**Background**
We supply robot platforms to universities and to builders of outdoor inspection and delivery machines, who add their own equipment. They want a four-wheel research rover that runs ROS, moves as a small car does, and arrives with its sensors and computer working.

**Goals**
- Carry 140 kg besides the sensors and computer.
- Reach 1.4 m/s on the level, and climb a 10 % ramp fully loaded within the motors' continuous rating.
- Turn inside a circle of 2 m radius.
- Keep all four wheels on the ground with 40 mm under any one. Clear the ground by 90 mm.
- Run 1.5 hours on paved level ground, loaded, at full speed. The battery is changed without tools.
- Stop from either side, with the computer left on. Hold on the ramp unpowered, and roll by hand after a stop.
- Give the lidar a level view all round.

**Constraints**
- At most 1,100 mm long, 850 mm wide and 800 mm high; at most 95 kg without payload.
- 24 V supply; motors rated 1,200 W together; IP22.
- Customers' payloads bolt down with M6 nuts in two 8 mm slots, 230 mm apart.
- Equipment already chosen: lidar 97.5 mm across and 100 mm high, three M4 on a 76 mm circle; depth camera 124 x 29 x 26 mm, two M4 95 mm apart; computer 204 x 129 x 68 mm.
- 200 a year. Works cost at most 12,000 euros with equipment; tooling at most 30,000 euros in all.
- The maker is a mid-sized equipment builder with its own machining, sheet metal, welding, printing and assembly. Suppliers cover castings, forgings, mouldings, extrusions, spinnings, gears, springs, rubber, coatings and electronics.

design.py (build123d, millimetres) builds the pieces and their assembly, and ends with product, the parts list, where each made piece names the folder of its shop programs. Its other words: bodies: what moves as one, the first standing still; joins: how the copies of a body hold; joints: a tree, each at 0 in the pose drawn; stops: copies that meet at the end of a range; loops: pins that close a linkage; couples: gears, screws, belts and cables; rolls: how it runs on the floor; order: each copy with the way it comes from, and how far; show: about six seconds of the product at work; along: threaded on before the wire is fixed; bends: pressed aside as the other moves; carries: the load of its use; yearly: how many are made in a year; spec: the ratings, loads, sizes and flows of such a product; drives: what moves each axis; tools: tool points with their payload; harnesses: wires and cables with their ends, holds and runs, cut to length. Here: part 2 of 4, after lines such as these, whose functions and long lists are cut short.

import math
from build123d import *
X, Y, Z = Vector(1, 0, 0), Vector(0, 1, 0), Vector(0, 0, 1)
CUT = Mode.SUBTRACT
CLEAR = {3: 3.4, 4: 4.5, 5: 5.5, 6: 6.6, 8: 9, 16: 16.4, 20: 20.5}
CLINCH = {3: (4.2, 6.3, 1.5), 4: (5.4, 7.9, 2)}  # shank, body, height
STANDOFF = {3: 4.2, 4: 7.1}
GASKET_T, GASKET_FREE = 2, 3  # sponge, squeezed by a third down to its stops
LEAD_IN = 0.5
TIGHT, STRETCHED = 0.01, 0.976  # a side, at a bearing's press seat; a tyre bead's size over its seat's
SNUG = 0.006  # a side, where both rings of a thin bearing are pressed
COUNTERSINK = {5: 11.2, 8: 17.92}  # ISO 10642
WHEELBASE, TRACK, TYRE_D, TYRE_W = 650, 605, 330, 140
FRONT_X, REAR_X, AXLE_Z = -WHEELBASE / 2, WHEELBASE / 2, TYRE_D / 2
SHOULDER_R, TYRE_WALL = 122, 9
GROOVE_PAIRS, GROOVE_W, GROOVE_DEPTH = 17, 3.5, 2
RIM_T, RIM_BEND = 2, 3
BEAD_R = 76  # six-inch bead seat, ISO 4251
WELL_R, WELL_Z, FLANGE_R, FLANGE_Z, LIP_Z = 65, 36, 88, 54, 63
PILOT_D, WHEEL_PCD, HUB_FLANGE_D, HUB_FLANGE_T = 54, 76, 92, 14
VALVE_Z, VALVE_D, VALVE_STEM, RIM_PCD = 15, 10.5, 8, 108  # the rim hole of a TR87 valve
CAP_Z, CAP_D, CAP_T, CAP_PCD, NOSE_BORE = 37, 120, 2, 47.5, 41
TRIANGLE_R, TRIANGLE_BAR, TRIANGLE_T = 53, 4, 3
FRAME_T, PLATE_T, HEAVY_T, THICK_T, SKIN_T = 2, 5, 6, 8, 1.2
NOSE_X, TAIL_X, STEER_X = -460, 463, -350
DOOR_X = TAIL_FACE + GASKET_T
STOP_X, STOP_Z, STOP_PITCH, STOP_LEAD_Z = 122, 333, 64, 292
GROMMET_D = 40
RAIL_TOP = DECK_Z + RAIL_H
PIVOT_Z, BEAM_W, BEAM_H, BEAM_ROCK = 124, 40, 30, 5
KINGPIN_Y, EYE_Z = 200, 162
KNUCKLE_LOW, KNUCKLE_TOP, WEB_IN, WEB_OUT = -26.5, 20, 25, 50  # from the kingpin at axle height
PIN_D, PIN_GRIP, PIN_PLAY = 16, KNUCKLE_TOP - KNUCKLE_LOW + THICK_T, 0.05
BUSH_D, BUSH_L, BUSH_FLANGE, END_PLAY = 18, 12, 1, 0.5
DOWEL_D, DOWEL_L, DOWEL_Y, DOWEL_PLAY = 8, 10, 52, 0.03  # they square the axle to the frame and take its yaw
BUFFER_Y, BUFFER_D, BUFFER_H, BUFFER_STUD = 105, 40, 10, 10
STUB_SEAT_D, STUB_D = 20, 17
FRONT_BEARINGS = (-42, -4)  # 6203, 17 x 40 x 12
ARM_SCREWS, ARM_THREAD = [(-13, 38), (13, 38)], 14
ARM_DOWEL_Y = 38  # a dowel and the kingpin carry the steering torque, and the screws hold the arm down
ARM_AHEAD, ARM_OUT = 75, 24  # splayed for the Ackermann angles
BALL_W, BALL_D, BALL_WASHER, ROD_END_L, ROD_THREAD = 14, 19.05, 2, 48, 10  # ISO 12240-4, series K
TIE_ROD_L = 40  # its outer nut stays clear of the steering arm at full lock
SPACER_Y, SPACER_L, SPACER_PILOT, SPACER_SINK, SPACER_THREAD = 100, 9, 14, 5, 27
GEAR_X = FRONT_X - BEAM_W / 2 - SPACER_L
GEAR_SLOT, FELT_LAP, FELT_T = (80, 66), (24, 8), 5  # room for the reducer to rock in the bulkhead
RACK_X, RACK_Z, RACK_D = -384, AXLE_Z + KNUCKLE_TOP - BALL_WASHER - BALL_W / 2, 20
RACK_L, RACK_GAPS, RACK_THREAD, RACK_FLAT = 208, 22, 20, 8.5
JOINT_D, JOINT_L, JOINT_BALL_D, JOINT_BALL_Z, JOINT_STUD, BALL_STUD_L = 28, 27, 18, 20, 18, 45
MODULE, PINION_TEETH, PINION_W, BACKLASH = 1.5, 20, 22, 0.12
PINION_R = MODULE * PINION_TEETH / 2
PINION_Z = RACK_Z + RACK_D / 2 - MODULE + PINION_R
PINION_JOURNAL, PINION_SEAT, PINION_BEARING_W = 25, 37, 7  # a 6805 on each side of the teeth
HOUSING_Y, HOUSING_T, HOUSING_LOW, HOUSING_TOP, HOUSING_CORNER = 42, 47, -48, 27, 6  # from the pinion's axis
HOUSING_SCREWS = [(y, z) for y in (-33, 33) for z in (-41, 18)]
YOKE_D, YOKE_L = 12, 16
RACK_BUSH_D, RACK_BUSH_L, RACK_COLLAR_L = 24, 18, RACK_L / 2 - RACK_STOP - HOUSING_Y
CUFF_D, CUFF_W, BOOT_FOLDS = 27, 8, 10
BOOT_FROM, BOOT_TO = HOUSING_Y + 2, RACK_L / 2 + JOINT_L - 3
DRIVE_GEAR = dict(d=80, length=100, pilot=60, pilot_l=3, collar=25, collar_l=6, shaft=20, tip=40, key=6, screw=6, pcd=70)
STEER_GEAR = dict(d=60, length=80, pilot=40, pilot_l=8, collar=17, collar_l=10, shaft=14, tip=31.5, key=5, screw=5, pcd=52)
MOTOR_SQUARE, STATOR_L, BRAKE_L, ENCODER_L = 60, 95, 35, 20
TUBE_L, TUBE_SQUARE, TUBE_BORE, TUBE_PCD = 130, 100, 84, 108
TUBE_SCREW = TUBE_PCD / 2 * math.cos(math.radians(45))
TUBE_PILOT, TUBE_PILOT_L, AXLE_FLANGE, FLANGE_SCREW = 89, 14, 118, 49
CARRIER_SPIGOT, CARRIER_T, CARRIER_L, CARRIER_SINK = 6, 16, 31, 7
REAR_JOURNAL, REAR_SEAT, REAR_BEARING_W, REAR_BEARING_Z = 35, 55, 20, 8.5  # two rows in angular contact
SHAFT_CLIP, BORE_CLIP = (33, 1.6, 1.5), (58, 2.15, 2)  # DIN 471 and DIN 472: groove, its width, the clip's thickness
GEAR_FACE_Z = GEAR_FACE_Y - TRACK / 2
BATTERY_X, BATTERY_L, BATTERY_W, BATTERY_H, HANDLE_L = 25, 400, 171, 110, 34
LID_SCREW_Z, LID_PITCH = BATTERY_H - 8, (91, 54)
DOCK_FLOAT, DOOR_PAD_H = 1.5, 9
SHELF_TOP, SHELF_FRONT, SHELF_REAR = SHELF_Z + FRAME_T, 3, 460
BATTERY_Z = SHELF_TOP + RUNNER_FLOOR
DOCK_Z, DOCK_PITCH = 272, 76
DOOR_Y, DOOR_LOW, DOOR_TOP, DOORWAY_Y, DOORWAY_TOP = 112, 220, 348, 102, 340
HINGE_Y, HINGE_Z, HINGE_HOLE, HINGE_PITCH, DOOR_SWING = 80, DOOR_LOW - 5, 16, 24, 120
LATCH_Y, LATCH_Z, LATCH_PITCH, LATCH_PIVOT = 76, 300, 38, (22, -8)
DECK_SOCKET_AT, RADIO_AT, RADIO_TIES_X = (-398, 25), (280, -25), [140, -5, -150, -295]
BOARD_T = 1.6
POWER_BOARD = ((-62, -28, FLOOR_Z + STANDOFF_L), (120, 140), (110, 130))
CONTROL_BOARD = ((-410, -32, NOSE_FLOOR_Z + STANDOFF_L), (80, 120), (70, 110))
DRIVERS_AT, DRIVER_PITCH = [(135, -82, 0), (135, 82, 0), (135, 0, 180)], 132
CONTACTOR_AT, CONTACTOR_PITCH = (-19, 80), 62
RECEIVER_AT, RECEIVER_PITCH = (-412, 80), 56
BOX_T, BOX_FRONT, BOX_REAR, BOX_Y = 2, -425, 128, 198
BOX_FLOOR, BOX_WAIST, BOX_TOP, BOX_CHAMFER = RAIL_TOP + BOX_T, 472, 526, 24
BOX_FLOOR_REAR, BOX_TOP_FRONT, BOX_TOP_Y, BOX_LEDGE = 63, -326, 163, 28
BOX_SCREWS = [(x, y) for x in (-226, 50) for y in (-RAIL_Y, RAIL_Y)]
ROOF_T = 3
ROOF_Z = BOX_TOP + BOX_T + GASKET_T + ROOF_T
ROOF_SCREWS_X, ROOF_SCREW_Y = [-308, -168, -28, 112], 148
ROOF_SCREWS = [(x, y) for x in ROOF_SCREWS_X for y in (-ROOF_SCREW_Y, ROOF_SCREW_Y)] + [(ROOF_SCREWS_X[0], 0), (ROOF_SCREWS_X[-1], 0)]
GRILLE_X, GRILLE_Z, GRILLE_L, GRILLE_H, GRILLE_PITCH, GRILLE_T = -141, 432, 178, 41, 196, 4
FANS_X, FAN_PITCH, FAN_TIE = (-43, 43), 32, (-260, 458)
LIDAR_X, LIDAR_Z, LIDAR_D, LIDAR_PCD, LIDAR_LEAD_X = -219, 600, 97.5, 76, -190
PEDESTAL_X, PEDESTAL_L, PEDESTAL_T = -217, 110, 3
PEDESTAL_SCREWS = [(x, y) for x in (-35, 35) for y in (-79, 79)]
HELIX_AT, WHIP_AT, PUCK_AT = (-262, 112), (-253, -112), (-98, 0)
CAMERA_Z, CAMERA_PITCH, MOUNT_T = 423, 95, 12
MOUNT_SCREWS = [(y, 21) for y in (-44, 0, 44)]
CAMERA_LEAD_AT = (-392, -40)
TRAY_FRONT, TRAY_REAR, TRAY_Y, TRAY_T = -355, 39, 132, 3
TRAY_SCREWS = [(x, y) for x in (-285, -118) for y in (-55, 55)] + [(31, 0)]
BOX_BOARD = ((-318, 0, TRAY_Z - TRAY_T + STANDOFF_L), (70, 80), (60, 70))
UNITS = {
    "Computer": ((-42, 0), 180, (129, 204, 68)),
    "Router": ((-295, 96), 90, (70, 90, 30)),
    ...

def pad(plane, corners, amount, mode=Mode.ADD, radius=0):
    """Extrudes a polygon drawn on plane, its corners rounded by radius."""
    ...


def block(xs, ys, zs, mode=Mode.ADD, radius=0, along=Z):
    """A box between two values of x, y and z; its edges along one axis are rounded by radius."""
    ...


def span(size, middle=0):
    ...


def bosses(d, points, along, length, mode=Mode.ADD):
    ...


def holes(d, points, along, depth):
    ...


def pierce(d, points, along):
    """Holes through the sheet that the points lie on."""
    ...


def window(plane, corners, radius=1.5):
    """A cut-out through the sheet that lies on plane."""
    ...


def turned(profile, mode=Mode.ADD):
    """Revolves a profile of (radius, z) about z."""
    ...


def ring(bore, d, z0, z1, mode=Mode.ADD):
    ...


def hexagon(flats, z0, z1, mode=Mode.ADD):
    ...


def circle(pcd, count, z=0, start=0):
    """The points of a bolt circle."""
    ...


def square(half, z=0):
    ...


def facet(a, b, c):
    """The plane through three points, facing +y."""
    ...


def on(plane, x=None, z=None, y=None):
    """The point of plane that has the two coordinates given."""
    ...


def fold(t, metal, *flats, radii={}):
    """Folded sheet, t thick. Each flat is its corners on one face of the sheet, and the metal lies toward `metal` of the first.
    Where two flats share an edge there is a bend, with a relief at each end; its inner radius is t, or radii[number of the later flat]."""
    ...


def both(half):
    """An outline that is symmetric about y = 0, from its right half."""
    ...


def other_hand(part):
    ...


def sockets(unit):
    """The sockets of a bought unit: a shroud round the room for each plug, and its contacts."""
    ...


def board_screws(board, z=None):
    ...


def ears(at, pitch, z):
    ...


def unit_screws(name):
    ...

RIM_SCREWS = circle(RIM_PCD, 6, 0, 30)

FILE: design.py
def make_steering_arm(reamed=True):
    """The right-hand arm, about the kingpin; turned over, it is the left-hand one. The blank lacks the holes for kingpin and dowel."""
    with BuildPart() as arm:
        pad(Plane.XY.offset(-THICK_T / 2), [(22, -18), (22, WEB_OUT), (-22, WEB_OUT), (-42, ARM_OUT + 12), (-ARM_AHEAD - 12, ARM_OUT + 12), (-ARM_AHEAD - 12, ARM_OUT - 16), (-36, 0), (-16, -18)], THICK_T, radius=11)
        if reamed:
            pierce(PIN_D, [(0, 0, 0)], Z)
            pierce(DOWEL_D + DOWEL_PLAY, [(0, ARM_DOWEL_Y, 0)], Z)
        pierce(CLEAR[6], [(x, y, 0) for x, y in ARM_SCREWS], Z)
        pierce(ROD_THREAD + 0.2, [(-ARM_AHEAD, ARM_OUT, 0)], Z)
    return arm.part


def threaded_end(z, length=24):
    """The profile of an M12 end that starts at a shoulder at z; its land and relief lie inside the thick washer."""
    return [(6.4, z), (6.4, z + 2), (4.7, z + 2), (4.7, z + 5), (6, z + 6.3), (6, z + length - 1.3), (4.7, z + length), (0, z + length)]


PIN_R = (PIN_D - PIN_PLAY) / 2
PIVOT_PIN = [(0, -5), (11.5, -5), (12, -4.5), (12, 0), (PIN_R, 0), (PIN_R, PIN_GRIP - LEAD_IN), (PIN_R - LEAD_IN, PIN_GRIP), *threaded_end(PIN_GRIP)]
PIN_FLATS = 21


def make_pivot_pin():
    """Kingpin and beam pin: z runs from under the head to the thread. The nut stops on its shoulder and so cannot draw the yoke shut."""
    with BuildPart() as pin:
        turned(PIVOT_PIN)
        for side in (-1, 1):
            block(span(30), span(4, side * (PIN_FLATS / 2 + 2)), (-5, 0), CUT)
    return pin.part


WEB_Z = [KINGPIN_Y + y - TRACK / 2 for y in (WEB_IN, WEB_OUT)]
SEAT_R, JOURNAL_R, JOURNAL_END = STUB_SEAT_D / 2 + 0.025, STUB_D / 2 - 0.005, FRONT_BEARINGS[1] + 11.5
STUB_AXLE = [(0, WEB_Z[0] - 3), (11.5, WEB_Z[0] - 3), (12, WEB_Z[0] - 2.5), (12, WEB_Z[0]), (SEAT_R, WEB_Z[0]), (SEAT_R, WEB_Z[1] - 2), (SEAT_R - LEAD_IN, WEB_Z[1] - 1),
             (JOURNAL_R, WEB_Z[1] - 1), (JOURNAL_R, JOURNAL_END - LEAD_IN), (JOURNAL_R - LEAD_IN, JOURNAL_END), *threaded_end(JOURNAL_END)]


def make_stub_axle():
    with BuildPart() as axle:
        turned(STUB_AXLE)
    return axle.part


def sleeve(length, bore=STUB_D + 0.5, d=24):
    r, b, c = d / 2, bore / 2, 0.3
    return [(b, 0), (r - c, 0), (r, c), (r, length - c), (r - c, length), (b, length)]


AXLE_COLLAR = sleeve(FRONT_BEARINGS[0] - WEB_Z[1])
BEARING_SPACER = sleeve(FRONT_BEARINGS[1] - FRONT_BEARINGS[0] - 12)


def make_axle_collar():
    with BuildPart() as collar:
        turned(AXLE_COLLAR)
    return collar.part


def make_bearing_spacer():
    with BuildPart() as spacer:
        turned(BEARING_SPACER)
    return spacer.part


# Steering gear

RACK_DROP, RACK_DEPTH = RACK_Z - PINION_Z, GEAR_X - HEAVY_T - RACK_X
HOUSING_BORES = [(PINION_SEAT - 3, HOUSING_T), (PINION_SEAT - 2 * SNUG, RACK_DEPTH + PINION_W / 2 + PINION_BEARING_W), (STEER_GEAR["pilot"], 3)]  # diameter, depth
PILOT_R, PILOT_L = SPACER_PILOT / 2 - 0.05, SPACER_SINK - 1
SPACER_END = [(5.25, PILOT_L), (PILOT_R - LEAD_IN, PILOT_L), (PILOT_R, PILOT_L - LEAD_IN), (PILOT_R, 0), (13, 0)]
GEAR_SPACER = [(r, -z) for r, z in SPACER_END] + [(r, SPACER_L + z) for r, z in reversed(SPACER_END)]


def make_steering_plate():
    """It stands on the beam astride the pivot bracket. Drawn about the pinion's axis, z toward the nose"""
    foot = PIVOT_Z - PINION_Z
    half = [(68, HOUSING_LOW), (SPACER_Y - 16, foot - 14), (SPACER_Y + 15, foot - 14), (SPACER_Y + 15, HOUSING_LOW), (38, 36)]
    with BuildPart() as plate:
        pad(Plane.XY, half + [(-u, v) for u, v in reversed(half)], HEAVY_T, radius=10)
        pierce(STEER_GEAR["pilot"] + 0.3, [(0, 0, 0)], Z)
        pierce(SPACER_PILOT + 0.2, ears((0, foot), 2 * SPACER_Y, 0), Z)
        pierce(6, [(u, v, 0) for u, v in HOUSING_SCREWS], Z)
        with Locations(*circle(STEER_GEAR["pcd"], 4, HEAVY_T, 45)):
            CounterSinkHole(CLEAR[5] / 2, COUNTERSINK[5] / 2, counter_sink_angle=90)
    return plate.part


def make_gear_spacer():
    with BuildPart() as spacer:
        turned(GEAR_SPACER)
    return spacer.part


def make_gear_felt():
    """Greased felt on the steering plate's back: it wipes on the bulkhead and shuts the slot"""
    with BuildPart() as felt:
        with BuildSketch():
            SlotOverall(*[size + lap for size, lap in zip(GEAR_SLOT, FELT_LAP)])
            Circle(STEER_GEAR["d"] / 2 * STRETCHED, mode=CUT)
        extrude(amount=FELT_T)
    return felt.part


def make_rack_housing():
    """Drawn about the pinion's axis, z toward the nose from the face that lies on the steering plate."""
    with BuildPart() as housing:
        block(span(2 * HOUSING_Y), (HOUSING_LOW, HOUSING_TOP), (0, HOUSING_T), radius=HOUSING_CORNER)
        for d, depth in HOUSING_BORES:
            holes(d, [(0, 0, 0)], Z, depth)
        for (d, _), mouth in zip(HOUSING_BORES[1:], (HOUSING_BORES[2][1], 0)):
            turned([(0, mouth), (d / 2 + LEAD_IN, mouth), (d / 2 - LEAD_IN, mouth + 2 * LEAD_IN), (0, mouth + 2 * LEAD_IN)], CUT)
        holes(RACK_BUSH_D, [(-HOUSING_Y, RACK_DROP, RACK_DEPTH)], X, 2 * HOUSING_Y)
        holes(YOKE_D, [(0, HOUSING_LOW, RACK_DEPTH)], Y, RACK_DROP - HOUSING_LOW)
        holes(CLEAR[6], [(u, v, 0) for u, v in HOUSING_SCREWS], Z, HOUSING_T)
    return housing.part


def make_rack_cover():
    with BuildPart() as cover:
        block(span(2 * HOUSING_Y), (HOUSING_LOW, HOUSING_TOP), (0, FRAME_T), radius=HOUSING_CORNER)
        pierce(CLEAR[6], [(u, v, 0) for u, v in HOUSING_SCREWS], Z)
    return cover.part


RACK_SEAT_R, RACK_BORE_R = RACK_BUSH_D / 2 + 0.035, RACK_D / 2 + 0.02  # pressing in closes the bore to size
RACK_BUSH = [(RACK_BORE_R, -RACK_BUSH_L + LEAD_IN), (RACK_D / 2 + LEAD_IN, -RACK_BUSH_L), (RACK_SEAT_R - 0.4, -RACK_BUSH_L), (RACK_SEAT_R, -RACK_BUSH_L + 1), (RACK_SEAT_R, 0), (JOINT_D / 2, 0),
             (JOINT_D / 2, RACK_COLLAR_L - LEAD_IN), (JOINT_D / 2 - LEAD_IN, RACK_COLLAR_L), (RACK_D / 2 + LEAD_IN, RACK_COLLAR_L), (RACK_BORE_R, RACK_COLLAR_L - LEAD_IN)]
CUFF_GROOVE = (BOOT_FROM - HOUSING_Y, BOOT_FROM - HOUSING_Y + CUFF_W)


def make_rack_bush():
    """Its collar seats the boot, and the collar's end is the steering's stop."""
    with BuildPart() as bush:
        turned(RACK_BUSH)
        ring(CUFF_D, JOINT_D + 2, *CUFF_GROOVE, CUT)
    return bush.part


RACK_R, TOOTH_PITCH, FLANK = RACK_D / 2 - 0.03, math.pi * MODULE, math.tan(math.radians(20))
RACK = [(0, -RACK_L / 2), (RACK_R - 1, -RACK_L / 2), (RACK_R, 1 - RACK_L / 2), (RACK_R, RACK_L / 2 - 1), (RACK_R - 1, RACK_L / 2), (0, RACK_L / 2)]


def make_rack():
    """Along z, its teeth toward +y (ISO 53 profile); the yoke bears on the flat of its back, which also lets the air pass from boot to boot."""
    line = RACK_D / 2 - MODULE
    half = lambda y: TOOTH_PITCH / 4 + BACKLASH / 2 + (y - line) * FLANK
    root, top = line - 1.25 * MODULE, RACK_D / 2
    with BuildPart() as rack:
        turned(RACK)
        with BuildSketch(Plane.YZ):
            with GridLocations(0, TOOTH_PITCH, 1, RACK_GAPS):
                Polygon((root, -half(root)), (top, -half(top)), (top, half(top)), (root, half(root)), align=None)
        extrude(amount=RACK_D, both=True, mode=CUT)
        block(span(RACK_D), (-RACK_D, -RACK_FLAT), span(RACK_L), CUT)
        for side in (-1, 1):
            holes(12, [(0, 0, side * RACK_L / 2)], -side * Z, RACK_THREAD)
    return rack.part


PINION_BORE, PINION_JOURNAL_R = STEER_GEAR["shaft"] / 2 + 0.02, PINION_JOURNAL / 2 + SNUG
TEETH_Z = HEAVY_T + RACK_DEPTH - PINION_W / 2  # from the reducer's face
PINION_ENDS = (STEER_GEAR["collar_l"] + 0.3 - TEETH_Z, PINION_W + PINION_BEARING_W)
PINION_SIDES = [[(PINION_BORE, end - out * LEAD_IN), (PINION_BORE + LEAD_IN, end), (PINION_JOURNAL_R - LEAD_IN, end), (PINION_JOURNAL_R, end - out * LEAD_IN), (PINION_JOURNAL_R, face),
                 (PINION_R + MODULE - 1, face), (PINION_R + MODULE, face - out)] for end, face, out in zip(PINION_ENDS, (0, PINION_W), (-1, 1))]
PINION = PINION_SIDES[0] + PINION_SIDES[1][::-1]
PINION_KEYWAY = STEER_GEAR["shaft"] / 2 + 2.3  # DIN 6885


def make_pinion():
    base = PINION_R * math.cos(math.radians(20))
    involute = lambda r: math.tan(math.acos(min(1, base / r))) - math.acos(min(1, base / r))
    half_gap = lambda r: (TOOTH_PITCH / 4 + BACKLASH / 2) / PINION_R - involute(PINION_R) + involute(r)
    flank = lambda r, side: (r * math.cos(half_gap(r)), side * r * math.sin(half_gap(r)))
    root, tip = PINION_R - 1.25 * MODULE, PINION_R + MODULE + 0.3
    radii = [base + (tip - base) * share for share in (0, 0.1, 0.3, 0.6, 1)]
    with BuildSketch() as gap:
        with BuildLine():
            for side in (-1, 1):
                Spline(*[flank(r, side) for r in radii])
            Polyline(flank(base, -1), flank(root, -1), flank(root, 1), flank(base, 1))
            Line(flank(tip, -1), flank(tip, 1))
        make_face()
    with BuildPart() as pinion:
        turned(PINION)
        with BuildSketch():
            with PolarLocations(0, PINION_TEETH, 180 / PINION_TEETH):
                add(gap.sketch)
        extrude(amount=PINION_W, dir=Z, mode=CUT)
        block((0, PINION_KEYWAY), span(STEER_GEAR["key"]), PINION_ENDS, CUT)
    return pinion.part


TIE_ROD_D, TIE_ROD_FLATS, TIE_ROD_FLAT_L = 16, 14, 14
TIE_ROD = [(ROD_THREAD / 2, -TIE_ROD_L / 2), (TIE_ROD_D / 2 - 1, -TIE_ROD_L / 2), (TIE_ROD_D / 2, 1 - TIE_ROD_L / 2), (TIE_ROD_D / 2, TIE_ROD_L / 2 - 1), (TIE_ROD_D / 2 - 1, TIE_ROD_L / 2), (ROD_THREAD / 2, TIE_ROD_L / 2)]


def make_tie_rod():
    with BuildPart() as rod:
        turned(TIE_ROD)
        for side in (-1, 1):
            block(span(TIE_ROD_D), span(4, side * (TIE_ROD_FLATS / 2 + 2)), span(TIE_ROD_FLAT_L), CUT)
    return rod.part


# Rear axle

def tube_section():
    """A square with cut corners and two flutes in each side."""
    h = TUBE_SQUARE / 2
    side = [(h, -h + 12), (h, -29), (h - 7, -28), (h - 4, -19), (h, -17), (h, 17), (h - 4, 19), (h - 7, 28), (h, 29), (h, h - 12)]
    return [point for c, s in ((1, 0), (0, 1), (-1, 0), (0, -1)) for point in [(c * x - s * y, s * x + c * y) for x, y in side]]


TUBE_THREAD = 22


def make_axle_tube():
    """z runs outward from the wall. Its pilot reaches through flange and wall into the doubler."""
    with BuildPart() as tube:
        ring(0, TUBE_PILOT, THICK_T - TUBE_PILOT_L, THICK_T)
        chamfer(tube.edges().sort_by(Axis.Z)[0], LEAD_IN)
        pad(Plane.XY.offset(THICK_T), tube_section(), TUBE_L - THICK_T)
        holes(TUBE_BORE, [(0, 0, TUBE_L)], -Z, TUBE_L + TUBE_PILOT_L)
        holes(8, square(TUBE_SCREW, THICK_T), Z, TUBE_THREAD)
        holes(8, square(TUBE_SCREW, TUBE_L), -Z, TUBE_THREAD)
    return tube.part


def make_axle_flange():
    """z runs toward the wall. It is screwed to the tube on the bench, and to the frame from outside."""
    with BuildPart() as flange:
        block(span(AXLE_FLANGE), span(AXLE_FLANGE), (0, THICK_T), radius=6)
        holes(TUBE_PILOT + 0.3, [(0, 0, 0)], Z, THICK_T)
        holes(CLEAR[8], square(FLANGE_SCREW), Z, THICK_T)
        with Locations(*square(TUBE_SCREW, THICK_T)):
            CounterSinkHole(CLEAR[8] / 2, COUNTERSINK[8] / 2, counter_sink_angle=90)
    return flange.part


CARRIER_SEAT, CARRIER_BORE, SPIGOT_R = REAR_BEARING_Z + REAR_BEARING_W, REAR_SEAT / 2 - SNUG, TUBE_BORE / 2 - 0.25
CARRIER = [(CARRIER_BORE + LEAD_IN, 3.5), (30, 3.5), (30, LEAD_IN), (30 + LEAD_IN, 0), (SPIGOT_R - LEAD_IN, 0), (SPIGOT_R, LEAD_IN), (SPIGOT_R, CARRIER_SPIGOT), (60.5, CARRIER_SPIGOT), (61, CARRIER_SPIGOT + LEAD_IN),
           (61, CARRIER_T - LEAD_IN), (60.5, CARRIER_T), (44, CARRIER_T), (44, CARRIER_L - 1), (43, CARRIER_L), (25, CARRIER_L), (25, CARRIER_SEAT), (CARRIER_BORE, CARRIER_SEAT), (CARRIER_BORE, 3.5 + LEAD_IN)]
CARRIER_GROOVE = (REAR_BEARING_Z - BORE_CLIP[1], REAR_BEARING_Z)


def make_bearing_carrier():
    """z runs outward from the reducer's face. Its bearing takes the wheel's whole load and tilt, between the lip and a circlip."""
    with BuildPart() as carrier:
        turned(CARRIER)
        ring(0, BORE_CLIP[0], *CARRIER_GROOVE, CUT)
        holes(CLEAR[8], square(TUBE_SCREW), Z, CARRIER_T)
        holes(CLEAR[6], circle(DRIVE_GEAR["pcd"], 4, 0, 45), Z, CARRIER_L)
        holes(11, circle(DRIVE_GEAR["pcd"], 4, CARRIER_L, 45), -Z, CARRIER_SINK)
    return carrier.part


# Wheels

HUB_BACK, NOSE_R = -RIM_T - HUB_FLANGE_T, PILOT_D / 2 - 0.15
HUB_OUTSIDE = [(HUB_FLANGE_D / 2 - 1, HUB_BACK), (HUB_FLANGE_D / 2, HUB_BACK + 1), (HUB_FLANGE_D / 2, -RIM_T - 1), (HUB_FLANGE_D / 2 - 1, -RIM_T), (NOSE_R, -RIM_T),
               (NOSE_R, CAP_Z - LEAD_IN), (NOSE_R - LEAD_IN, CAP_Z), (NOSE_BORE / 2, CAP_Z)]
INNER_SEAT, OUTER_SEAT = FRONT_BEARINGS
FRONT_HUB = [(17, INNER_SEAT + 12), (20 - TIGHT, INNER_SEAT + 12), (20 - TIGHT, INNER_SEAT), (20 + LEAD_IN, INNER_SEAT - LEAD_IN), (26, INNER_SEAT - LEAD_IN), (27, INNER_SEAT + LEAD_IN), (27, HUB_BACK),
             *HUB_OUTSIDE, (NOSE_BORE / 2, OUTER_SEAT + 13), (20 - TIGHT, OUTER_SEAT + 12), (20 - TIGHT, OUTER_SEAT), (17, OUTER_SEAT)]
SHANK_Z, SHANK_TOP, HUB_FLOOR = GEAR_FACE_Z + DRIVE_GEAR["pilot_l"] + 1, GEAR_FACE_Z + CARRIER_SEAT, GEAR_FACE_Z + DRIVE_GEAR["tip"] + 0.5
SHANK_R, HUB_BORE, RECESS_R, RECESS_Z = REAR_JOURNAL / 2 + SNUG, DRIVE_GEAR["shaft"] / 2 + 0.01, DRIVE_GEAR["collar"] / 2 + 1, GEAR_FACE_Z + DRIVE_GEAR["collar_l"] + 1
REAR_HUB = [(HUB_BORE, RECESS_Z + LEAD_IN), (HUB_BORE + LEAD_IN, RECESS_Z), (RECESS_R, RECESS_Z), (RECESS_R, SHANK_Z), (SHANK_R - LEAD_IN, SHANK_Z), (SHANK_R, SHANK_Z + LEAD_IN), (SHANK_R, SHANK_TOP),
            (20.5, SHANK_TOP), (20.5, HUB_BACK), *HUB_OUTSIDE, (NOSE_BORE / 2, HUB_FLOOR), (HUB_BORE, HUB_FLOOR)]
HUB_GROOVE = (GEAR_FACE_Z + REAR_BEARING_Z - SHAFT_CLIP[1], GEAR_FACE_Z + REAR_BEARING_Z)
HUB_ACCESS_D, HUB_ACCESS = 11, circle(DRIVE_GEAR["pcd"], 4, -RIM_T)  # for the reducer's screws
HUB_KEYWAY, CAP_THREAD = DRIVE_GEAR["shaft"] / 2 + 2.8, 9  # DIN 6885


def hub_holes():
    holes(8, circle(WHEEL_PCD, 4, HUB_BACK, 45), Z, HUB_FLANGE_T)
    holes(3, circle(CAP_PCD, 3, CAP_Z), -Z, CAP_THREAD)


def make_front_hub():
    with BuildPart() as hub:
        turned(FRONT_HUB)
        hub_holes()
    return hub.part


def make_rear_hub():
    """Its bearing alone locates it: it floats along the reducer's keyed shaft, which carries only torque."""
    with BuildPart() as hub:
        turned(REAR_HUB)
        ring(SHAFT_CLIP[0], REAR_SEAT, *HUB_GROOVE, CUT)
        hub_holes()
        holes(HUB_ACCESS_D, HUB_ACCESS, -Z, HUB_FLANGE_T)
        block((0, HUB_KEYWAY), span(DRIVE_GEAR["key"]), (SHANK_Z, HUB_FLOOR), CUT)
    return hub.part


RIM_OUTSIDE = [(PILOT_D / 2, 0), (WELL_R, 0), (WELL_R, WELL_Z), (BEAD_R, WELL_Z), (BEAD_R, FLANGE_Z), (FLANGE_R, FLANGE_Z), (FLANGE_R, LIP_Z)]
RIM_INSIDE = [(PILOT_D / 2, RIM_T), *[(r - RIM_T, z + RIM_T) for r, z in RIM_OUTSIDE[1:-1]], (FLANGE_R - RIM_T, LIP_Z)]


def make_rim_half():
    with BuildPart() as rim:
        with BuildSketch(Plane.XZ) as section:
            Polygon(*RIM_OUTSIDE, *reversed(RIM_INSIDE), align=None)
            for corners, radius in ((RIM_OUTSIDE[1:-1:2] + RIM_INSIDE[2:-1:2], RIM_BEND + RIM_T), (RIM_OUTSIDE[2:-1:2] + RIM_INSIDE[1:-1:2], RIM_BEND)):
                fillet(section.vertices().filter_by(lambda v: (round(v.X, 3), round(v.Y, 3)) in corners), radius)
        revolve(axis=Axis.Z)
        pierce(CLEAR[8], circle(WHEEL_PCD, 4, 0, 45), Z)
        pierce(CLEAR[6], RIM_SCREWS, Z)
        pierce(VALVE_D, [(WELL_R, 0, VALVE_Z)], X)
    return rim.part


def make_hub_cap():
    with BuildPart() as cap:
        with BuildSketch():
            Circle(CAP_D / 2)
            with PolarLocations(39, 3, 60):
                SlotOverall(46, 7, rotation=90, mode=CUT)
        extrude(amount=CAP_T)
        pierce(CLEAR[3], circle(CAP_PCD, 3), Z)
    return cap.part


def make_cap_triangle():
    with BuildPart() as triangle:
        pad(Plane.XY, [p[:2] for p in circle(2 * TRIANGLE_R, 3)], TRIANGLE_T, radius=3)
        pad(Plane.XY, [p[:2] for p in circle(2 * TRIANGLE_R - 4 * TRIANGLE_BAR, 3)], TRIANGLE_T, CUT, 1.5)
    return triangle.part


# Box

BOX_FLOOR_Y, BOX_KNEE, BOX_MOUTH_Y = BOX_Y - BOX_CHAMFER, BOX_FLOOR + BOX_CHAMFER, BOX_TOP_Y - BOX_LEDGE
BOX_KNEE_REAR = BOX_FLOOR_REAR + (BOX_REAR - BOX_FLOOR_REAR) * BOX_CHAMFER / (BOX_WAIST - BOX_FLOOR)
SEAM = 0.3  # root gap of the corner welds


def seamed(half):
    return both([(x, y - SEAM, z) for x, y, z in half])


def make_box_floor():
    """The floor and the rear end."""
    with BuildPart() as floor:
        fold(BOX_T, -Z, seamed([(BOX_FRONT, BOX_FLOOR_Y, BOX_FLOOR), (BOX_FLOOR_REAR, BOX_FLOOR_Y, BOX_FLOOR)]),
             seamed([(BOX_FLOOR_REAR, BOX_FLOOR_Y, BOX_FLOOR), (BOX_KNEE_REAR, BOX_Y, BOX_KNEE), (BOX_REAR, BOX_Y, BOX_WAIST)]),
             seamed([(BOX_REAR, BOX_Y, BOX_WAIST), (BOX_REAR, BOX_TOP_Y, BOX_TOP), (BOX_REAR, BOX_MOUTH_Y, BOX_TOP)]),
             seamed([(BOX_REAR, BOX_MOUTH_Y, BOX_TOP), (BOX_REAR - BOX_LEDGE, BOX_MOUTH_Y, BOX_TOP)]))
        pierce(CLEAR[6], [(x, y, BOX_FLOOR) for x, y in BOX_SCREWS], Z)
        pierce(STANDOFF[4], [(x, y, BOX_FLOOR) for x, y in TRAY_SCREWS], Z)
        pierce(GROMMET_D, [(*at, BOX_FLOOR) for at in (DECK_SOCKET_AT, CAMERA_LEAD_AT)], Z)
        pierce(STANDOFF[4], [(ROOF_SCREWS_X[-1], 0, BOX_TOP)], Z)
    return floor.part


def make_box_front():
    with BuildPart() as front:
        fold(BOX_T, -X, seamed([(BOX_FRONT, BOX_FLOOR_Y - BOX_T, RAIL_TOP), (BOX_FRONT, BOX_Y, BOX_KNEE), (BOX_FRONT, BOX_Y, BOX_WAIST)]),
             seamed([(BOX_FRONT, BOX_Y, BOX_WAIST), (BOX_TOP_FRONT, BOX_TOP_Y, BOX_TOP), (BOX_TOP_FRONT, BOX_MOUTH_Y, BOX_TOP)]),
             seamed([(BOX_TOP_FRONT, BOX_MOUTH_Y, BOX_TOP), (BOX_TOP_FRONT + BOX_LEDGE, BOX_MOUTH_Y, BOX_TOP)]))
        pierce(STANDOFF[4], [(ROOF_SCREWS_X[0], 0, BOX_TOP)], Z)
        pierce(CLINCH[3][0], [(BOX_FRONT, y, CAMERA_Z + z) for y, z in MOUNT_SCREWS], X)
    return front.part


def make_box_side_right():
    levels = [(BOX_FRONT, BOX_FLOOR_REAR, BOX_FLOOR_Y, BOX_FLOOR), (BOX_FRONT, BOX_KNEE_REAR, BOX_Y, BOX_KNEE), (BOX_FRONT, BOX_REAR, BOX_Y, BOX_WAIST),
              (BOX_TOP_FRONT, BOX_REAR, BOX_TOP_Y, BOX_TOP), (BOX_TOP_FRONT, BOX_REAR, BOX_MOUTH_Y, BOX_TOP)]
    with BuildPart() as side:
        fold(BOX_T, Y, *[[(a[0], *a[2:]), (a[1], *a[2:]), (b[1], *b[2:]), (b[0], *b[2:])] for a, b in zip(levels, levels[1:])])
        block(span(GRILLE_L + 0.6, GRILLE_X), span(8, BOX_Y), span(GRILLE_H + 0.6, GRILLE_Z), CUT, 2, Y)
        pierce(CLEAR[3], [(x, BOX_Y, GRILLE_Z) for x in span(GRILLE_PITCH, GRILLE_X)], Y)
        pierce(STANDOFF[4], [(x, ROOF_SCREW_Y, BOX_TOP) for x in ROOF_SCREWS_X], Z)
    return side.part


def make_box_side_left():
    return other_hand(make_box_side_right())


def roof_outline(t, hole):
    block((BOX_TOP_FRONT + 1, BOX_REAR), span(2 * BOX_TOP_Y - 2), (-t, 0), radius=5)
    pierce(hole, [(x, y, 0) for x, y in ROOF_SCREWS], Z)


def make_roof_gasket():
    with BuildPart() as gasket:
        roof_outline(GASKET_FREE, STANDOFF[4] + 0.2)
        block((BOX_TOP_FRONT + BOX_LEDGE, BOX_REAR - BOX_LEDGE), span(2 * BOX_MOUTH_Y), (-GASKET_FREE, 0), CUT, 5)
    return gasket.part


def make_roof():
    with BuildPart() as roof:
        roof_outline(ROOF_T, CLEAR[4] + 0.5)
        pierce(CLINCH[4][0], [(PEDESTAL_X + x, y, 0) for x, y in PEDESTAL_SCREWS], Z)
        pierce(6.6, [(*HELIX_AT, 0), (*WHIP_AT, 0)], Z)  # SMA bulkheads
        pierce(CLEAR[20], [(*PUCK_AT, 0)], Z)
        pierce(CLEAR[16], [(LIDAR_LEAD_X, 0, 0)], Z)  # M16 gland
    return roof.part


def make_pedestal():
    top, t = LIDAR_Z - ROOF_Z, PEDESTAL_T
    section = [(-90, t), (-66, t), (-55, top), (55, top), (66, t), (90, t)]
    with BuildPart() as pedestal:
        fold(t, -Z, *[[(-PEDESTAL_L / 2, *a), (PEDESTAL_L / 2, *a), (PEDESTAL_L / 2, *b), (-PEDESTAL_L / 2, *b)] for a, b in zip(section, section[1:])])
        for side in (-1, 1):
            leg = facet((0, side * 66, t), (1, side * 66, t), (0, side * 55, top))
            for corners in ([(-48, 11), (-36, 11), (10, top - 10), (-48, top - 10)], [(48, top - 10), (38, top - 10), (-8, 11), (48, 11)]):
                window(leg, [on(leg, *p) for p in corners], 3)
        pierce(CLEAR[4], [(x + LIDAR_X - PEDESTAL_X, y, z) for x, y, z in circle(LIDAR_PCD, 3, top, 60)], Z)
        pierce(CLEAR[4], [(x, y, 0) for x, y in PEDESTAL_SCREWS], Z)
        pierce(18, [(LIDAR_LEAD_X - PEDESTAL_X, 0, top)], Z)
    return pedestal.part


FAN_SCREWS = [(x + s * FAN_PITCH / 2, s * FAN_PITCH / 2) for x in FANS_X for s in (-1, 1)]
FAN_SEAT = 8


def make_grille():
    """z runs outward from the inside of the wall."""
    with BuildPart() as grille:
        block(span(GRILLE_PITCH + 14), span(GRILLE_H + 9), (-GRILLE_T, 0), radius=4)
        block(span(GRILLE_L), span(GRILLE_H), (0, BOX_T + 3), radius=2)
        with BuildSketch():
            with GridLocations(42, 6.4, 4, 5):
                SlotOverall(38, 3.6)
        extrude(amount=10, both=True, mode=CUT)
        for x in FANS_X:  # collars, so that the air cannot circle round the fans
            block(span(42, x), span(42), (-FAN_SEAT, -GRILLE_T), radius=4)
            holes(37, [(x, 0, -FAN_SEAT)], Z, FAN_SEAT - GRILLE_T)
        bosses(7, [(x, y, -FAN_SEAT) for x, y in FAN_SCREWS], Z, FAN_SEAT)
        holes(2.3, [(x, y, -FAN_SEAT) for x, y in FAN_SCREWS], Z, FAN_SEAT - 1)
        pierce(CLEAR[3], ears((0, 0), GRILLE_PITCH, 0), Z)
    return grille.part


def make_camera_mount():
    """z runs forward from the box's front."""
    with BuildPart() as mount:
        block(span(108), (-13, 27), (0, MOUNT_T - 6), radius=6)
        block(span(108), span(26), (0, MOUNT_T), radius=6)
        holes(CLEAR[3], [(u, v, 0) for u, v in MOUNT_SCREWS], Z, MOUNT_T)
        holes(CLEAR[4], ears((0, 0), CAMERA_PITCH, 0), Z, MOUNT_T)
        holes(8.5, ears((0, 0), CAMERA_PITCH, 0), Z, MOUNT_T - 4)
    return mount.part


def make_equipment_tray():
    with BuildPart() as tray:
        block((TRAY_FRONT, TRAY_REAR), span(2 * TRAY_Y), (-TRAY_T, 0), radius=6)
        pierce(CLEAR[4], [(x, y, 0) for x, y in TRAY_SCREWS], Z)
        pierce(STANDOFF[3], board_screws(BOX_BOARD, 0), Z)
        pierce(14, [(x, y, 0) for x, y in BOX_SCREWS if x < TRAY_REAR], Z)
        pierce(CLINCH[4][0], [(p.X, p.Y, 0) for name in UNITS for p in unit_screws(name)], Z)
    return tray.part


def bare_board(board):
    _, size, pitch = board
    with BuildPart() as laminate:
        with BuildSketch():
            Rectangle(*size)
            with GridLocations(*pitch, 2, 2):
                Circle(1.6, mode=CUT)
        extrude(amount=BOARD_T)
    return laminate.part


def make_power_board():
    return bare_board(POWER_BOARD)


def make_control_board():
    return bare_board(CONTROL_BOARD)


def make_box_board():
    return bare_board(BOX_BOARD)

# Bought parts

def make_tyre():
    """A balloon tyre with its tube, at 0.8 bar. Long and short grooves take turns on each side."""
    w, pitch, toe = TYRE_W / 2, 360 / GROOVE_PAIRS, FLANGE_Z - 6.5
    long, short = [(0, w + 4), (1, 55), (-8, 20), (1, -10)], [(0, w + 4), (1, 55), (-4, 30)]  # the tread's waves

    # The whole bead is stretched onto the rim and pressed by the air; its toe is drawn free and its heel as seated

    def groove(points):
        with BuildSketch(Plane.YZ.offset(SHOULDER_R - 12)) as sketch:
            with BuildLine():
                arc = ThreePointArc(*points[:3])
                for point in points[3:]:
                    TangentArc(arc @ 1, point, tangent=arc % 1)
                offset(amount=GROOVE_W / 2)
            make_face()
        return extrude(sketch.sketch, w, dir=X) - under_tread

    with BuildSketch(Plane.XZ) as section:
        with BuildLine():
            crown = ThreePointArc((SHOULDER_R, -w), (AXLE_Z, 0), (SHOULDER_R, w))
            for s in (-1, 1):
                ThreePointArc((SHOULDER_R, s * w), (104, s * (w - 2)), (FLANGE_R + 0.2, s * LIP_Z))
                Polyline((FLANGE_R + 0.2, s * LIP_Z), (FLANGE_R + 0.2, s * FLANGE_Z), (BEAD_R + RIM_BEND, s * FLANGE_Z), (BEAD_R - 0.04, s * (FLANGE_Z - RIM_BEND)),
                         (BEAD_R - 0.04, s * (toe + 1)), (BEAD_R * STRETCHED, s * toe), (BEAD_R * STRETCHED, s * WELL_Z), (BEAD_R, s * (WELL_Z - RIM_BEND)), (BEAD_R, 0))
        make_face()
    under_tread = Solid.make_torus(crown.arc_center.X, crown.radius - GROOVE_DEPTH).rotate(Axis.Z, 180)
    grooves = [(groove([(u, side * v) for u, v in points]), shift + side / 4) for side in (-1, 1) for points, shift in ((long, 0), (short, 0.5))]
    with BuildPart() as tyre:
        revolve(section.sketch, Axis.Z)
        add([cutter.rotate(Axis.Z, pitch * (k + shift)) for cutter, shift in grooves for k in range(GROOVE_PAIRS)], mode=CUT, clean=False)
        with BuildSketch(Plane.XZ):
            with Locations(((BEAD_R + AXLE_Z) / 2, 0)):
                Ellipse((AXLE_Z - BEAD_R) / 2 - TYRE_WALL, w - TYRE_WALL)
        revolve(axis=Axis.Z, mode=CUT, clean=False)
    return tyre.part


def make_valve():
    """An angled valve: its mouth looks out of the wheel, under the cap"""
    with BuildPart() as valve:
        ring(0, VALVE_D, 0, 16)
        ring(0, VALVE_STEM, 16, 31)
        bosses(7, [(0, 0, 26)], X, 10)
        bosses(9.2, [(10, 0, 26)], X, 10)
    return valve.part


HEADS = {"ISO7380": {3: (5.7, 1.65, 2), 4: (7.6, 2.2, 2.5), 6: (10.5, 3.3, 4), 8: (14, 4.4, 5)},
         "ISO4762": {4: (7, 4, 3), 6: (10, 6, 5), 8: (13, 8, 6), 10: (16, 10, 8)}, "ISO10642": {5: (COUNTERSINK[5], 3.1, 3), 8: (COUNTERSINK[8], 4.96, 5)}, "TAPPING": {2.9: (5.5, 2.4, 2)}}


def make_screw(standard, d, length):
    across, height, key = HEADS[standard][d]
    r, tip = across / 2, min(0.6, 0.12 * d)
    head = {"ISO4762": [(d / 2, 0), (r, 0), (r, 0.9 * height), (0.9 * r, height), (0, height)], "ISO10642": [(d / 2, -height), (r, 0), (0, 0)]}.get(
        standard, [(d / 2, 0), (r, 0), (r, 0.15 * height), (0.9 * r, 0.4 * height), (0.7 * r, 0.75 * height), (0.45 * r, height), (0, height)])
    with BuildPart() as screw:
        turned([(0, -length), (d / 2 - tip, -length), (d / 2, tip - length), *head])
        hexagon(key, head[-1][1] - 0.55 * height, head[-1][1], CUT)
    return screw.part


def make_nut(d, flats, height, collar=0):
    with BuildPart() as nut:
        hexagon(flats, 0, height)
        if collar:
            turned([(0, height), (0.47 * flats, height), (0.4 * flats, height + collar), (0, height + collar)])
        holes(d, [(0, 0, 0)], Z, height + collar)
    return nut.part


def make_ring(bore, d, height):
    """Washers, standoffs and the rings of ball bearings."""
    with BuildPart() as piece:
        ring(bore, d, 0, height)
    return piece.part


def make_outer_ring(inner, d, width):
    with BuildPart() as piece:
        r, seal = d / 2, (inner + 2 * d) / 6
        turned([(inner / 2 + 0.05, 0.3), (seal, 0.3), (seal, 0), (r, 0), (r, width), (seal, width), (seal, width - 0.3), (inner / 2 + 0.05, width - 0.3)])
    return piece.part


def make_clinch_nut(d):
    shank, body, height = CLINCH[d]
    with BuildPart() as nut:
        ring(d, shank, -0.9, 0)
        ring(d, body, 0, height)
    return nut.part


def make_pivot_bush():
    with BuildPart() as bush:
        ring(PIN_D, BUSH_D, BUSH_FLANGE - BUSH_L, 0)
        ring(PIN_D, 24, 0, BUSH_FLANGE)
    return bush.part


def make_circlip(bore, d, t):
    with BuildPart() as clip:
        ring(bore, d, -t, 0)
        block((0, d), span(6), (-t, 0), CUT)
    return clip.part


def make_dowel():
    with BuildPart() as dowel:
        ring(0, DOWEL_D, 0, DOWEL_L)
        chamfer(dowel.edges().filter_by(GeomType.CIRCLE), DOWEL_D / 10)
    return dowel.part


def make_buffer():
    with BuildPart() as buffer:
        ring(0, BUFFER_D, 0, BUFFER_H)
        ring(0, BUFFER_STUD, -BUFFER_STUD, 0)
    return buffer.part


def make_rack_yoke():
    """It presses its pad on the rack's flat, under the mesh: it takes up the play and keeps the rack from rolling."""
    with BuildPart() as yoke:
        ring(0, YOKE_D, 0, YOKE_L - 3)
        ring(0, YOKE_D - 2.5, 0, YOKE_L)
        hexagon(6, 0, 6, CUT)
    return yoke.part


def make_rod_end():
    """The eye lies about z, the shank along x."""
    with BuildPart() as eye:
        Cylinder(14, 10.5)
        bosses(ROD_THREAD, [(11, 0, 0)], X, ROD_END_L - 11)
        Sphere(BALL_D / 2 + 0.04, mode=CUT)
    return eye.part


def make_rod_end_ball():
    with BuildPart() as ball:
        Sphere(BALL_D / 2)
        ring(ROD_THREAD + 0.05, 2 * BALL_D, *span(BALL_W), Mode.INTERSECT)
    return ball.part


def make_rack_joint():
    """The socket of an axial ball joint; z runs out from the rack's end."""
    cuff = BOOT_TO - RACK_L / 2
    with BuildPart() as socket:
        ring(0, 12, -JOINT_STUD, 0)
        ring(0, JOINT_D, 0, JOINT_L)
        ring(CUFF_D, JOINT_D + 2, cuff - CUFF_W, cuff, CUT)
        for side in (-1, 1):
            block(span(JOINT_D), span(4, side * JOINT_D / 2), (3, 13), CUT)
        with Locations((0, 0, JOINT_BALL_Z)):
            Sphere(JOINT_BALL_D / 2 + 0.04, mode=CUT)
        turned([(0, JOINT_BALL_Z), (5.5, JOINT_BALL_Z), (8.7, JOINT_L), (0, JOINT_L)], CUT)
    return socket.part


def make_rack_joint_stud():
    with BuildPart() as stud:
        Sphere(JOINT_BALL_D / 2)
        ring(0, ROD_THREAD, 0, BALL_STUD_L)
        hexagon(11, 12, 17)
    return stud.part


def make_rack_boot():
    """Its folds take it from 40 to 140 long; an ear clamp draws each cuff into its groove."""
    length, root, crest, wall = BOOT_TO - BOOT_FROM, JOINT_D / 2 + 0.5, 21, 1
    wave = [(crest if k % 2 else root, CUFF_W + (length - 2 * CUFF_W) * k / (2 * BOOT_FOLDS)) for k in range(2 * BOOT_FOLDS + 1)]
    with BuildPart() as boot:
        turned(wave + [(r + wall, z) for r, z in reversed(wave)])
        for z in (0, length - CUFF_W):
            ring(CUFF_D * STRETCHED, 2 * (root + wall), z, z + CUFF_W)
            ring(2 * root, 2 * (root + wall) + 1.2, z + 1, z + CUFF_W - 1)
            block((root, root + 5), span(6), (z + 1, z + CUFF_W - 1))
    return boot.part


def motor_block(z0, z1):
    block(span(MOTOR_SQUARE), span(MOTOR_SQUARE), (z0, z1), radius=8)


def make_reducer_case(gear):
    with BuildPart() as case:
        ring(0, gear["pilot"] - 0.04, 0, gear["pilot_l"])
        ring(0, gear["d"], 22 - gear["length"], 0)
        motor_block(-gear["length"], 22 - gear["length"])
        holes(gear["collar"] + 0.1, [(0, 0, -20)], Z, 40)
        holes(gear["d"] - 16, [(0, 0, -20)], -Z, gear["length"] - 46)
        holes(14.1, [(0, 0, 0)], -Z, gear["length"])
        holes(gear["screw"], circle(gear["pcd"], 4, 0, 45), -Z, 14)
    return case.part


def make_reducer_output(gear):
    """Planet carriers and keyed shaft."""
    r = gear["shaft"] / 2 - 0.01
    with BuildPart() as output:
        ring(15, gear["d"] - 18, 26.2 - gear["length"], -20.1)
        turned([(0, -24), (gear["collar"] / 2, -24), (gear["collar"] / 2, gear["collar_l"]), (r, gear["collar_l"]), (r, gear["tip"] - LEAD_IN), (r - LEAD_IN, gear["tip"]), (0, gear["tip"])])
        block((0, r + gear["key"] / 2 - 0.5), span(gear["key"] - 0.02), (gear["collar_l"] + 2, gear["tip"] - 2))
    return output.part


def make_motor_stator():
    with BuildPart() as stator:
        motor_block(-STATOR_L, 0)
        holes(12, circle(74, 4, -8, 45), -Z, STATOR_L - 30)
        holes(33, [(0, 0, -12)], -Z, STATOR_L - 24)
        holes(14.1, [(0, 0, 0)], -Z, STATOR_L)
        sockets("stator")
    return stator.part


def make_motor_rotor(tail):
    """Magnet rotor; its shaft carries the sun gear in front and reaches through the brake to the encoder."""
    with BuildPart() as rotor:
        ring(0, 14, -STATOR_L, 40)
        ring(0, 32, 12.1 - STATOR_L, -12.1)
        ring(0, 8, -STATOR_L - tail, -STATOR_L)
    return rotor.part


def make_motor_brake():
    with BuildPart() as brake:
        motor_block(-BRAKE_L, 0)
        holes(8.6, [(0, 0, 0)], -Z, BRAKE_L)
        sockets("brake")
    return brake.part


def make_motor_encoder():
    with BuildPart() as encoder:
        turned([(0, -ENCODER_L), (26, -ENCODER_L), (28, 2 - ENCODER_L), (28, 0), (5, 0), (5, -12), (0, -12)])
        sockets("encoder")
    return encoder.part


def eared_case(length, width, height, pitch):
    """A case on a 2 mm foot, with a screw hole at each end of x."""
    block(span(length), span(width), (0, height), radius=3)
    block(span(pitch + 12), span(min(width, 40) - 8), (0, 2), radius=3)
    holes(CLEAR[4], ears((0, 0), pitch, 0), Z, 2)


def make_driver():
    with BuildPart() as driver:
        eared_case(120, 72, 32, DRIVER_PITCH)
        for y in range(-28, 29, 8):
            block(span(66), span(4, y), (26, 32), CUT)
        sockets("Driver")
    return driver.part


CONTACTOR_POLES = [(-2, -12, 52), (-2, 12, 52)]
SWITCH_POLES = [(0, -10, -44), (0, 10, -44)]
DOCK_POLES = [(20, 0, -14), (2, 0, -14)]


def studs(points, out):
    """M5 terminal studs with their nuts, over room for the ring lugs."""
    bosses(12, points, -out, 6)
    bosses(5, points, out, 9)
    for point in points:
        pad(Plane(origin=point, z_dir=out).offset(2.5), [p[:2] for p in circle(9.2, 6)], 4)


def make_contactor():
    with BuildPart() as contactor:
        eared_case(48, 46, 46, CONTACTOR_PITCH)
        studs(CONTACTOR_POLES, Z)
        sockets("Contactor")
    return contactor.part


def make_receiver():
    with BuildPart() as receiver:
        eared_case(44, 28, 15, RECEIVER_PITCH)
        sockets("Receiver")
    return receiver.part


def make_battery():
    """Flush screws hold its lid and its handle."""
    with BuildPart() as battery:
        block((0, BATTERY_L), span(BATTERY_W), (0, BATTERY_H), radius=2, along=X)
        block((BATTERY_L - 8, BATTERY_L + HANDLE_L), span(76), (68, 88), radius=8)
        block((BATTERY_L, BATTERY_L + HANDLE_L - 5), span(66), (68, 88), CUT, 3)
        block((-12, 0), span(50), span(16, DOCK_Z - BATTERY_Z), radius=4, along=X)
        chamfer(battery.edges().group_by(Axis.X)[0], 1)
        bosses(20, [(BATTERY_L, 0, 34)], X, 3)
        for side in (-1, 1):
            holes(5, [(BATTERY_L / 2 + k * LID_PITCH[0], side * BATTERY_W / 2, LID_SCREW_Z) for k in range(-2, 3)], -side * Y, 0.5)
            holes(5, [((1 + side) * BATTERY_L / 2, k * LID_PITCH[1], LID_SCREW_Z) for k in range(-1, 2)], -side * X, 0.5)
            holes(5, [(BATTERY_L + x, side * 38, 78) for x in (7, 15)], -side * Y, 0.5)
    return battery.part


def make_battery_dock():
    """z points at the battery from the shelf's upstand. Its contacts float by more than the battery can shift, and the runners stop the battery 1 mm short of it."""
    depth = BATTERY_X - SHELF_FRONT - FRAME_T - 1
    with BuildPart() as dock:
        block(span(90), span(34), (0, depth), radius=4)
        block(span(58), span(20), (-8, 0), radius=3)
        block(span(50 + 2 * DOCK_FLOAT), span(16 + 2 * DOCK_FLOAT), (depth - 13, depth), CUT, 4)
        chamfer(dock.faces().sort_by(Axis.Z)[-1].inner_wires()[0].edges(), 2)
        holes(4, ears((0, 0), DOCK_PITCH, 0), Z, 10)
        studs(DOCK_POLES, -Z)
        sockets("Battery dock")
    return dock.part


def make_hinge_leaf(moving):
    """The pin lies along z; the leaves lie toward -y, the fixed one at -x. The open leaf lies on the fixed one's stop."""
    stop = [tuple(X.rotate(Axis.Z, DOOR_SWING) * r)[:2] for r in (4.3, 10)]
    with BuildPart() as leaf:
        if moving:
            block((4.3, 21), (-FRAME_T, 0), span(40))
            block((0, 5), (-FRAME_T, 0), span(19.8))
            ring(0, 7.6, -9.9, 9.9)
            holes(4.1, [(0, 0, -10)], Z, 20)
        else:
            block((-21, -4.3), (-2 * FRAME_T, -FRAME_T), span(40))
            pad(Plane.XY.offset(-20), [*stop, (-10, 5), (-10, -FRAME_T), (-4.3, -FRAME_T), (-4.3, 1.5)], 40)
            ring(0, 4, -20, 20)
            for zs in ((-20, -10), (10, 20)):
                block((-5, 0), (-2 * FRAME_T, -FRAME_T), zs)
                ring(0, 7.6, *zs)
        pierce(CLEAR[4], [(HINGE_HOLE if moving else -HINGE_HOLE, 0, z) for z in span(HINGE_PITCH)], Y)
    return leaf.part


def make_latch_case():
    """x points up, z out of the door. Its pocket is closed, and its flange seals on the door's back."""
    with BuildPart() as case:
        block(span(14), span(46), (-FRAME_T - 6, -FRAME_T), radius=3)
        block(span(76), span(46), (-2 * FRAME_T, -FRAME_T), radius=4)
        block(span(70), span(26), (-16, 2), radius=2)
        block((-32, 33), span(18.4), (-14, 2), CUT)
        holes(4.1, [(LATCH_PIVOT[0], -13, LATCH_PIVOT[1])], Y, 26)
        holes(4, [(0, y, 0) for y in span(LATCH_PITCH)], -Z, 10)
    return case.part


def make_latch_lever():
    """Its shaft passes through the case's sides and carries two ramped pawls, which swing up behind the tail plate and so draw the door onto its gasket."""
    (x, z), edge, behind = LATCH_PIVOT, DOORWAY_TOP - LATCH_Z, TAIL_X - DOOR_X - FRAME_T
    with BuildPart() as lever:
        pad(Plane.XZ.offset(-9), [(-22, 2), (-22, -2), (15, -2), (x - 4, z - 3), (x + 4, z - 3), (x + 4, 2)], 18)
        bosses(4, [(x, -15, z)], Y, 30)
        for y in span(30):
            pad(Plane.XZ.offset(y - 1.5), [(x - 3, z - 3), (edge + 4.2, z - 3), (edge + 4.2, behind - 1.5), (edge + 2, behind), (x - 3, behind)], 3)
    return lever.part


def make_door_pad():
    with BuildPart() as foot:
        turned([(0, 0), (8, 0), (6.7, -DOOR_PAD_H), (0, -DOOR_PAD_H)])
    return foot.part


def make_battery_strip():
    """Stuck under the deck, it keeps the battery from jumping off its runners"""
    with BuildPart() as strip:
        block(span(300), span(20), (-20, 0))
    return strip.part


def make_stop_guard():
    """Contact block and the yellow guard with its two wings."""
    with BuildPart() as guard:
        turned([(0, -30), (11, -30), (11, 4), (25, 4), (26, 14), (27, 32), (24.5, 32), (22.5, 9), (6, 9), (6, -8), (0, -8)])
        pad(Plane.XZ.offset(-30), [(-9, 15), (9, 15), (20, 40), (-20, 40)], 60, CUT, 4)
        sockets("Stop guard")
    return guard.part


def make_stop_base():
    with BuildPart() as base:
        with BuildSketch():
            SlotOverall(78, 54)
            Circle(11, mode=CUT)
        extrude(amount=4)
        pierce(CLEAR[4], ears((0, 0), STOP_PITCH, 0), Z)
    return base.part


def make_stop_button():
    with BuildPart() as button:
        turned([(0, -4), (5.9, -4), (5.9, 18), (16, 19), (16, 25), (13, 28), (7, 29.5), (0, 30)])
    return button.part


def make_main_switch():
    """Its barrel comes through the panel from behind; the panel's face is z = 0."""
    with BuildPart() as switch:
        turned([(0, -38), (16.5, -38), (16.5, -FRAME_T), (10, -FRAME_T), (10, 6), (5, 6), (5, -4), (7, -4), (7, -8), (0, -8)])
        studs(SWITCH_POLES, -Z)
    return switch.part


def make_switch_key():
    with BuildPart() as key:
        turned([(0, -7.8), (6.7, -7.8), (6.7, -4.2), (4.85, -4.2), (4.85, 7), (0, 7)])
        pad(Plane.YZ.offset(-1.2), [(-4, 0), (4, 0), (4, 10), (9, 12), (9, 22), (-9, 22), (-9, 12), (-4, 10)], 2.4, radius=2)
    return key.part


def panel_fitting(bezel, height, depth):
    """A bezel on an M20 x 1 barrel; the panel's face is z = 0."""
    turned([(0, -depth), (10, -depth), (10, 0), (bezel / 2, 0), (bezel / 2, height - 1), (bezel / 2 - 1, height), (0, height)])


def make_voltmeter():
    with BuildPart() as meter:
        panel_fitting(36, 6, 20)
        block(span(24), span(12), (5.5, 6), CUT)
        sockets("Voltmeter")
    return meter.part


def make_release_button():
    """While it is held, it feeds the parking brakes straight from the battery, past stop buttons, contactor and controller, so that the robot can be pushed."""
    with BuildPart() as button:
        panel_fitting(24, 3, 20)
        ring(15, 16, 1, 3, CUT)
        sockets("Release button")
    return button.part


def make_buzzer():
    with BuildPart() as buzzer:
        panel_fitting(24, 3, 20)
        holes(3, [(0, 0, 0)], Z, 3)
        sockets("Buzzer")
    return buzzer.part


def make_charging_socket():
    with BuildPart() as socket:
        ring(0, 20, -12, 0)
        block(span(44), span(28), (0, 7), radius=4)
        block(span(38), span(24), (7, 12), radius=3)
        sockets("Charging socket")
    return socket.part


def make_round_socket():
    with BuildPart() as socket:
        panel_fitting(25, 3, 12)
        ring(15, 20, 3, 12)
        block(span(2), (6, 8), (3, 12))
        sockets("socket")
    return socket.part


DECK_PLUG_L = 44


def make_round_plug():
    """Its long coupling sleeve stands above the box's floor, where fingers reach it."""
    with BuildPart() as plug:
        turned([(0, 3), (7.5, 3), (7.5, 12), (10, 12), (10, 5), (12, 5), (12, DECK_PLUG_L - 6), (6, DECK_PLUG_L), (0, DECK_PLUG_L)])
        block(span(2.2), (5.9, 8), (3, 12), CUT)
    return plug.part


def make_lock():
    """Its barrel and nut tie the chin plate to the nose panel, and it has no cam"""
    with BuildPart() as lock:
        panel_fitting(24, 5, 18)
        block(span(2), span(9), (-4, 5), CUT)
    return lock.part


def make_grommet(bore):
    with BuildPart() as grommet:
        r, b = GROMMET_D / 2, bore / 2
        turned([(b, 0), (r - 3, -1.5), (r + 2, -1.5), (r + 2, 0), (r, 0), (r, 2), (r + 2, 2), (r + 2, 3.5), (r - 3, 3.5), (b, 2)])
    return grommet.part


def make_tie_mount():
    with BuildPart() as mount:
        block(span(20), span(20), (0, 1.5), radius=2)
        block(span(10), span(6), (1.5, 5))
        block(span(6), span(6), (1.5, 3.5), CUT)
    return mount.part


def make_edge_clip():
    """A tie's bridge that clips on the edge of a sheet."""
    with BuildPart() as clip:
        block(span(6), span(10), (-9, 0))
        block(span(FRAME_T), span(10), (-9, 0), CUT)
        block(span(10), span(10), (0, 1.5))
        block(span(10), span(6), (1.5, 5))
        block(span(6), span(6), (1.5, 3.5), CUT)
    return clip.part


def make_slot_nut():
    with BuildPart() as nut:
        block(span(20), span(16), (-6, 0))
        block(span(20), span(7.8), (0, 2))
        holes(6, [(0, 0, -6)], Z, 8)
    return nut.part


def make_gland():
    with BuildPart() as gland:
        turned([(0, -8), (8, -8), (8, 0), (7.6, 0), (7.6, 5.5), (10.6, 5.5), (10.6, 19), (7.6, 25), (0, 25)])
        hexagon(19, 0, 3.5)
        holes(5.2, [(0, 0, -8)], Z, 33)
    return gland.part


def make_lidar_base():
    with BuildPart() as base:
        r = LIDAR_D / 2
        turned([(0, 0), (r - 1, 0), (r, 1), *[point for z in (8, 15) for point in ((r, z), (r - 1, z + 1), (r, z + 2))], (r, 25), (0, 25)])
        bosses(13, [(LIDAR_LEAD_X - LIDAR_X, 0, 0)], -Z, 10)
        holes(4, circle(LIDAR_PCD, 3, 0, 60), Z, 8)
    return base.part


def make_lidar_window():
    with BuildPart() as glass:
        turned([(0, 25), (LIDAR_D / 2 - 1.5, 25), (LIDAR_D / 2 - 0.5, 91), (0, 91)])
    return glass.part


def make_lidar_cap():
    with BuildPart() as cap:
        ring(0, LIDAR_D + 1.5, 91, 101)
        fillet(cap.edges().sort_by(Axis.Z)[-1], 3)
    return cap.part


def make_camera():
    """z looks forward from its back."""
    with BuildPart() as camera:
        with BuildSketch():
            SlotOverall(124, 29)
        extrude(amount=26)
        fillet(camera.edges().group_by(Axis.Z)[0], 3)
        with BuildSketch(Plane.XY.offset(25)):
            SlotOverall(119, 24)
        extrude(amount=1, mode=CUT)
        holes(4, ears((0, 0), CAMERA_PITCH, 0), Z, 6)
        sockets("Camera")
    return camera.part


def make_camera_glass():
    with BuildPart() as glass:
        with BuildSketch(Plane.XY.offset(25)):
            SlotOverall(119, 24)
        extrude(amount=1.2)
    return glass.part


SMA_D, SMA_L = 6.35, 12
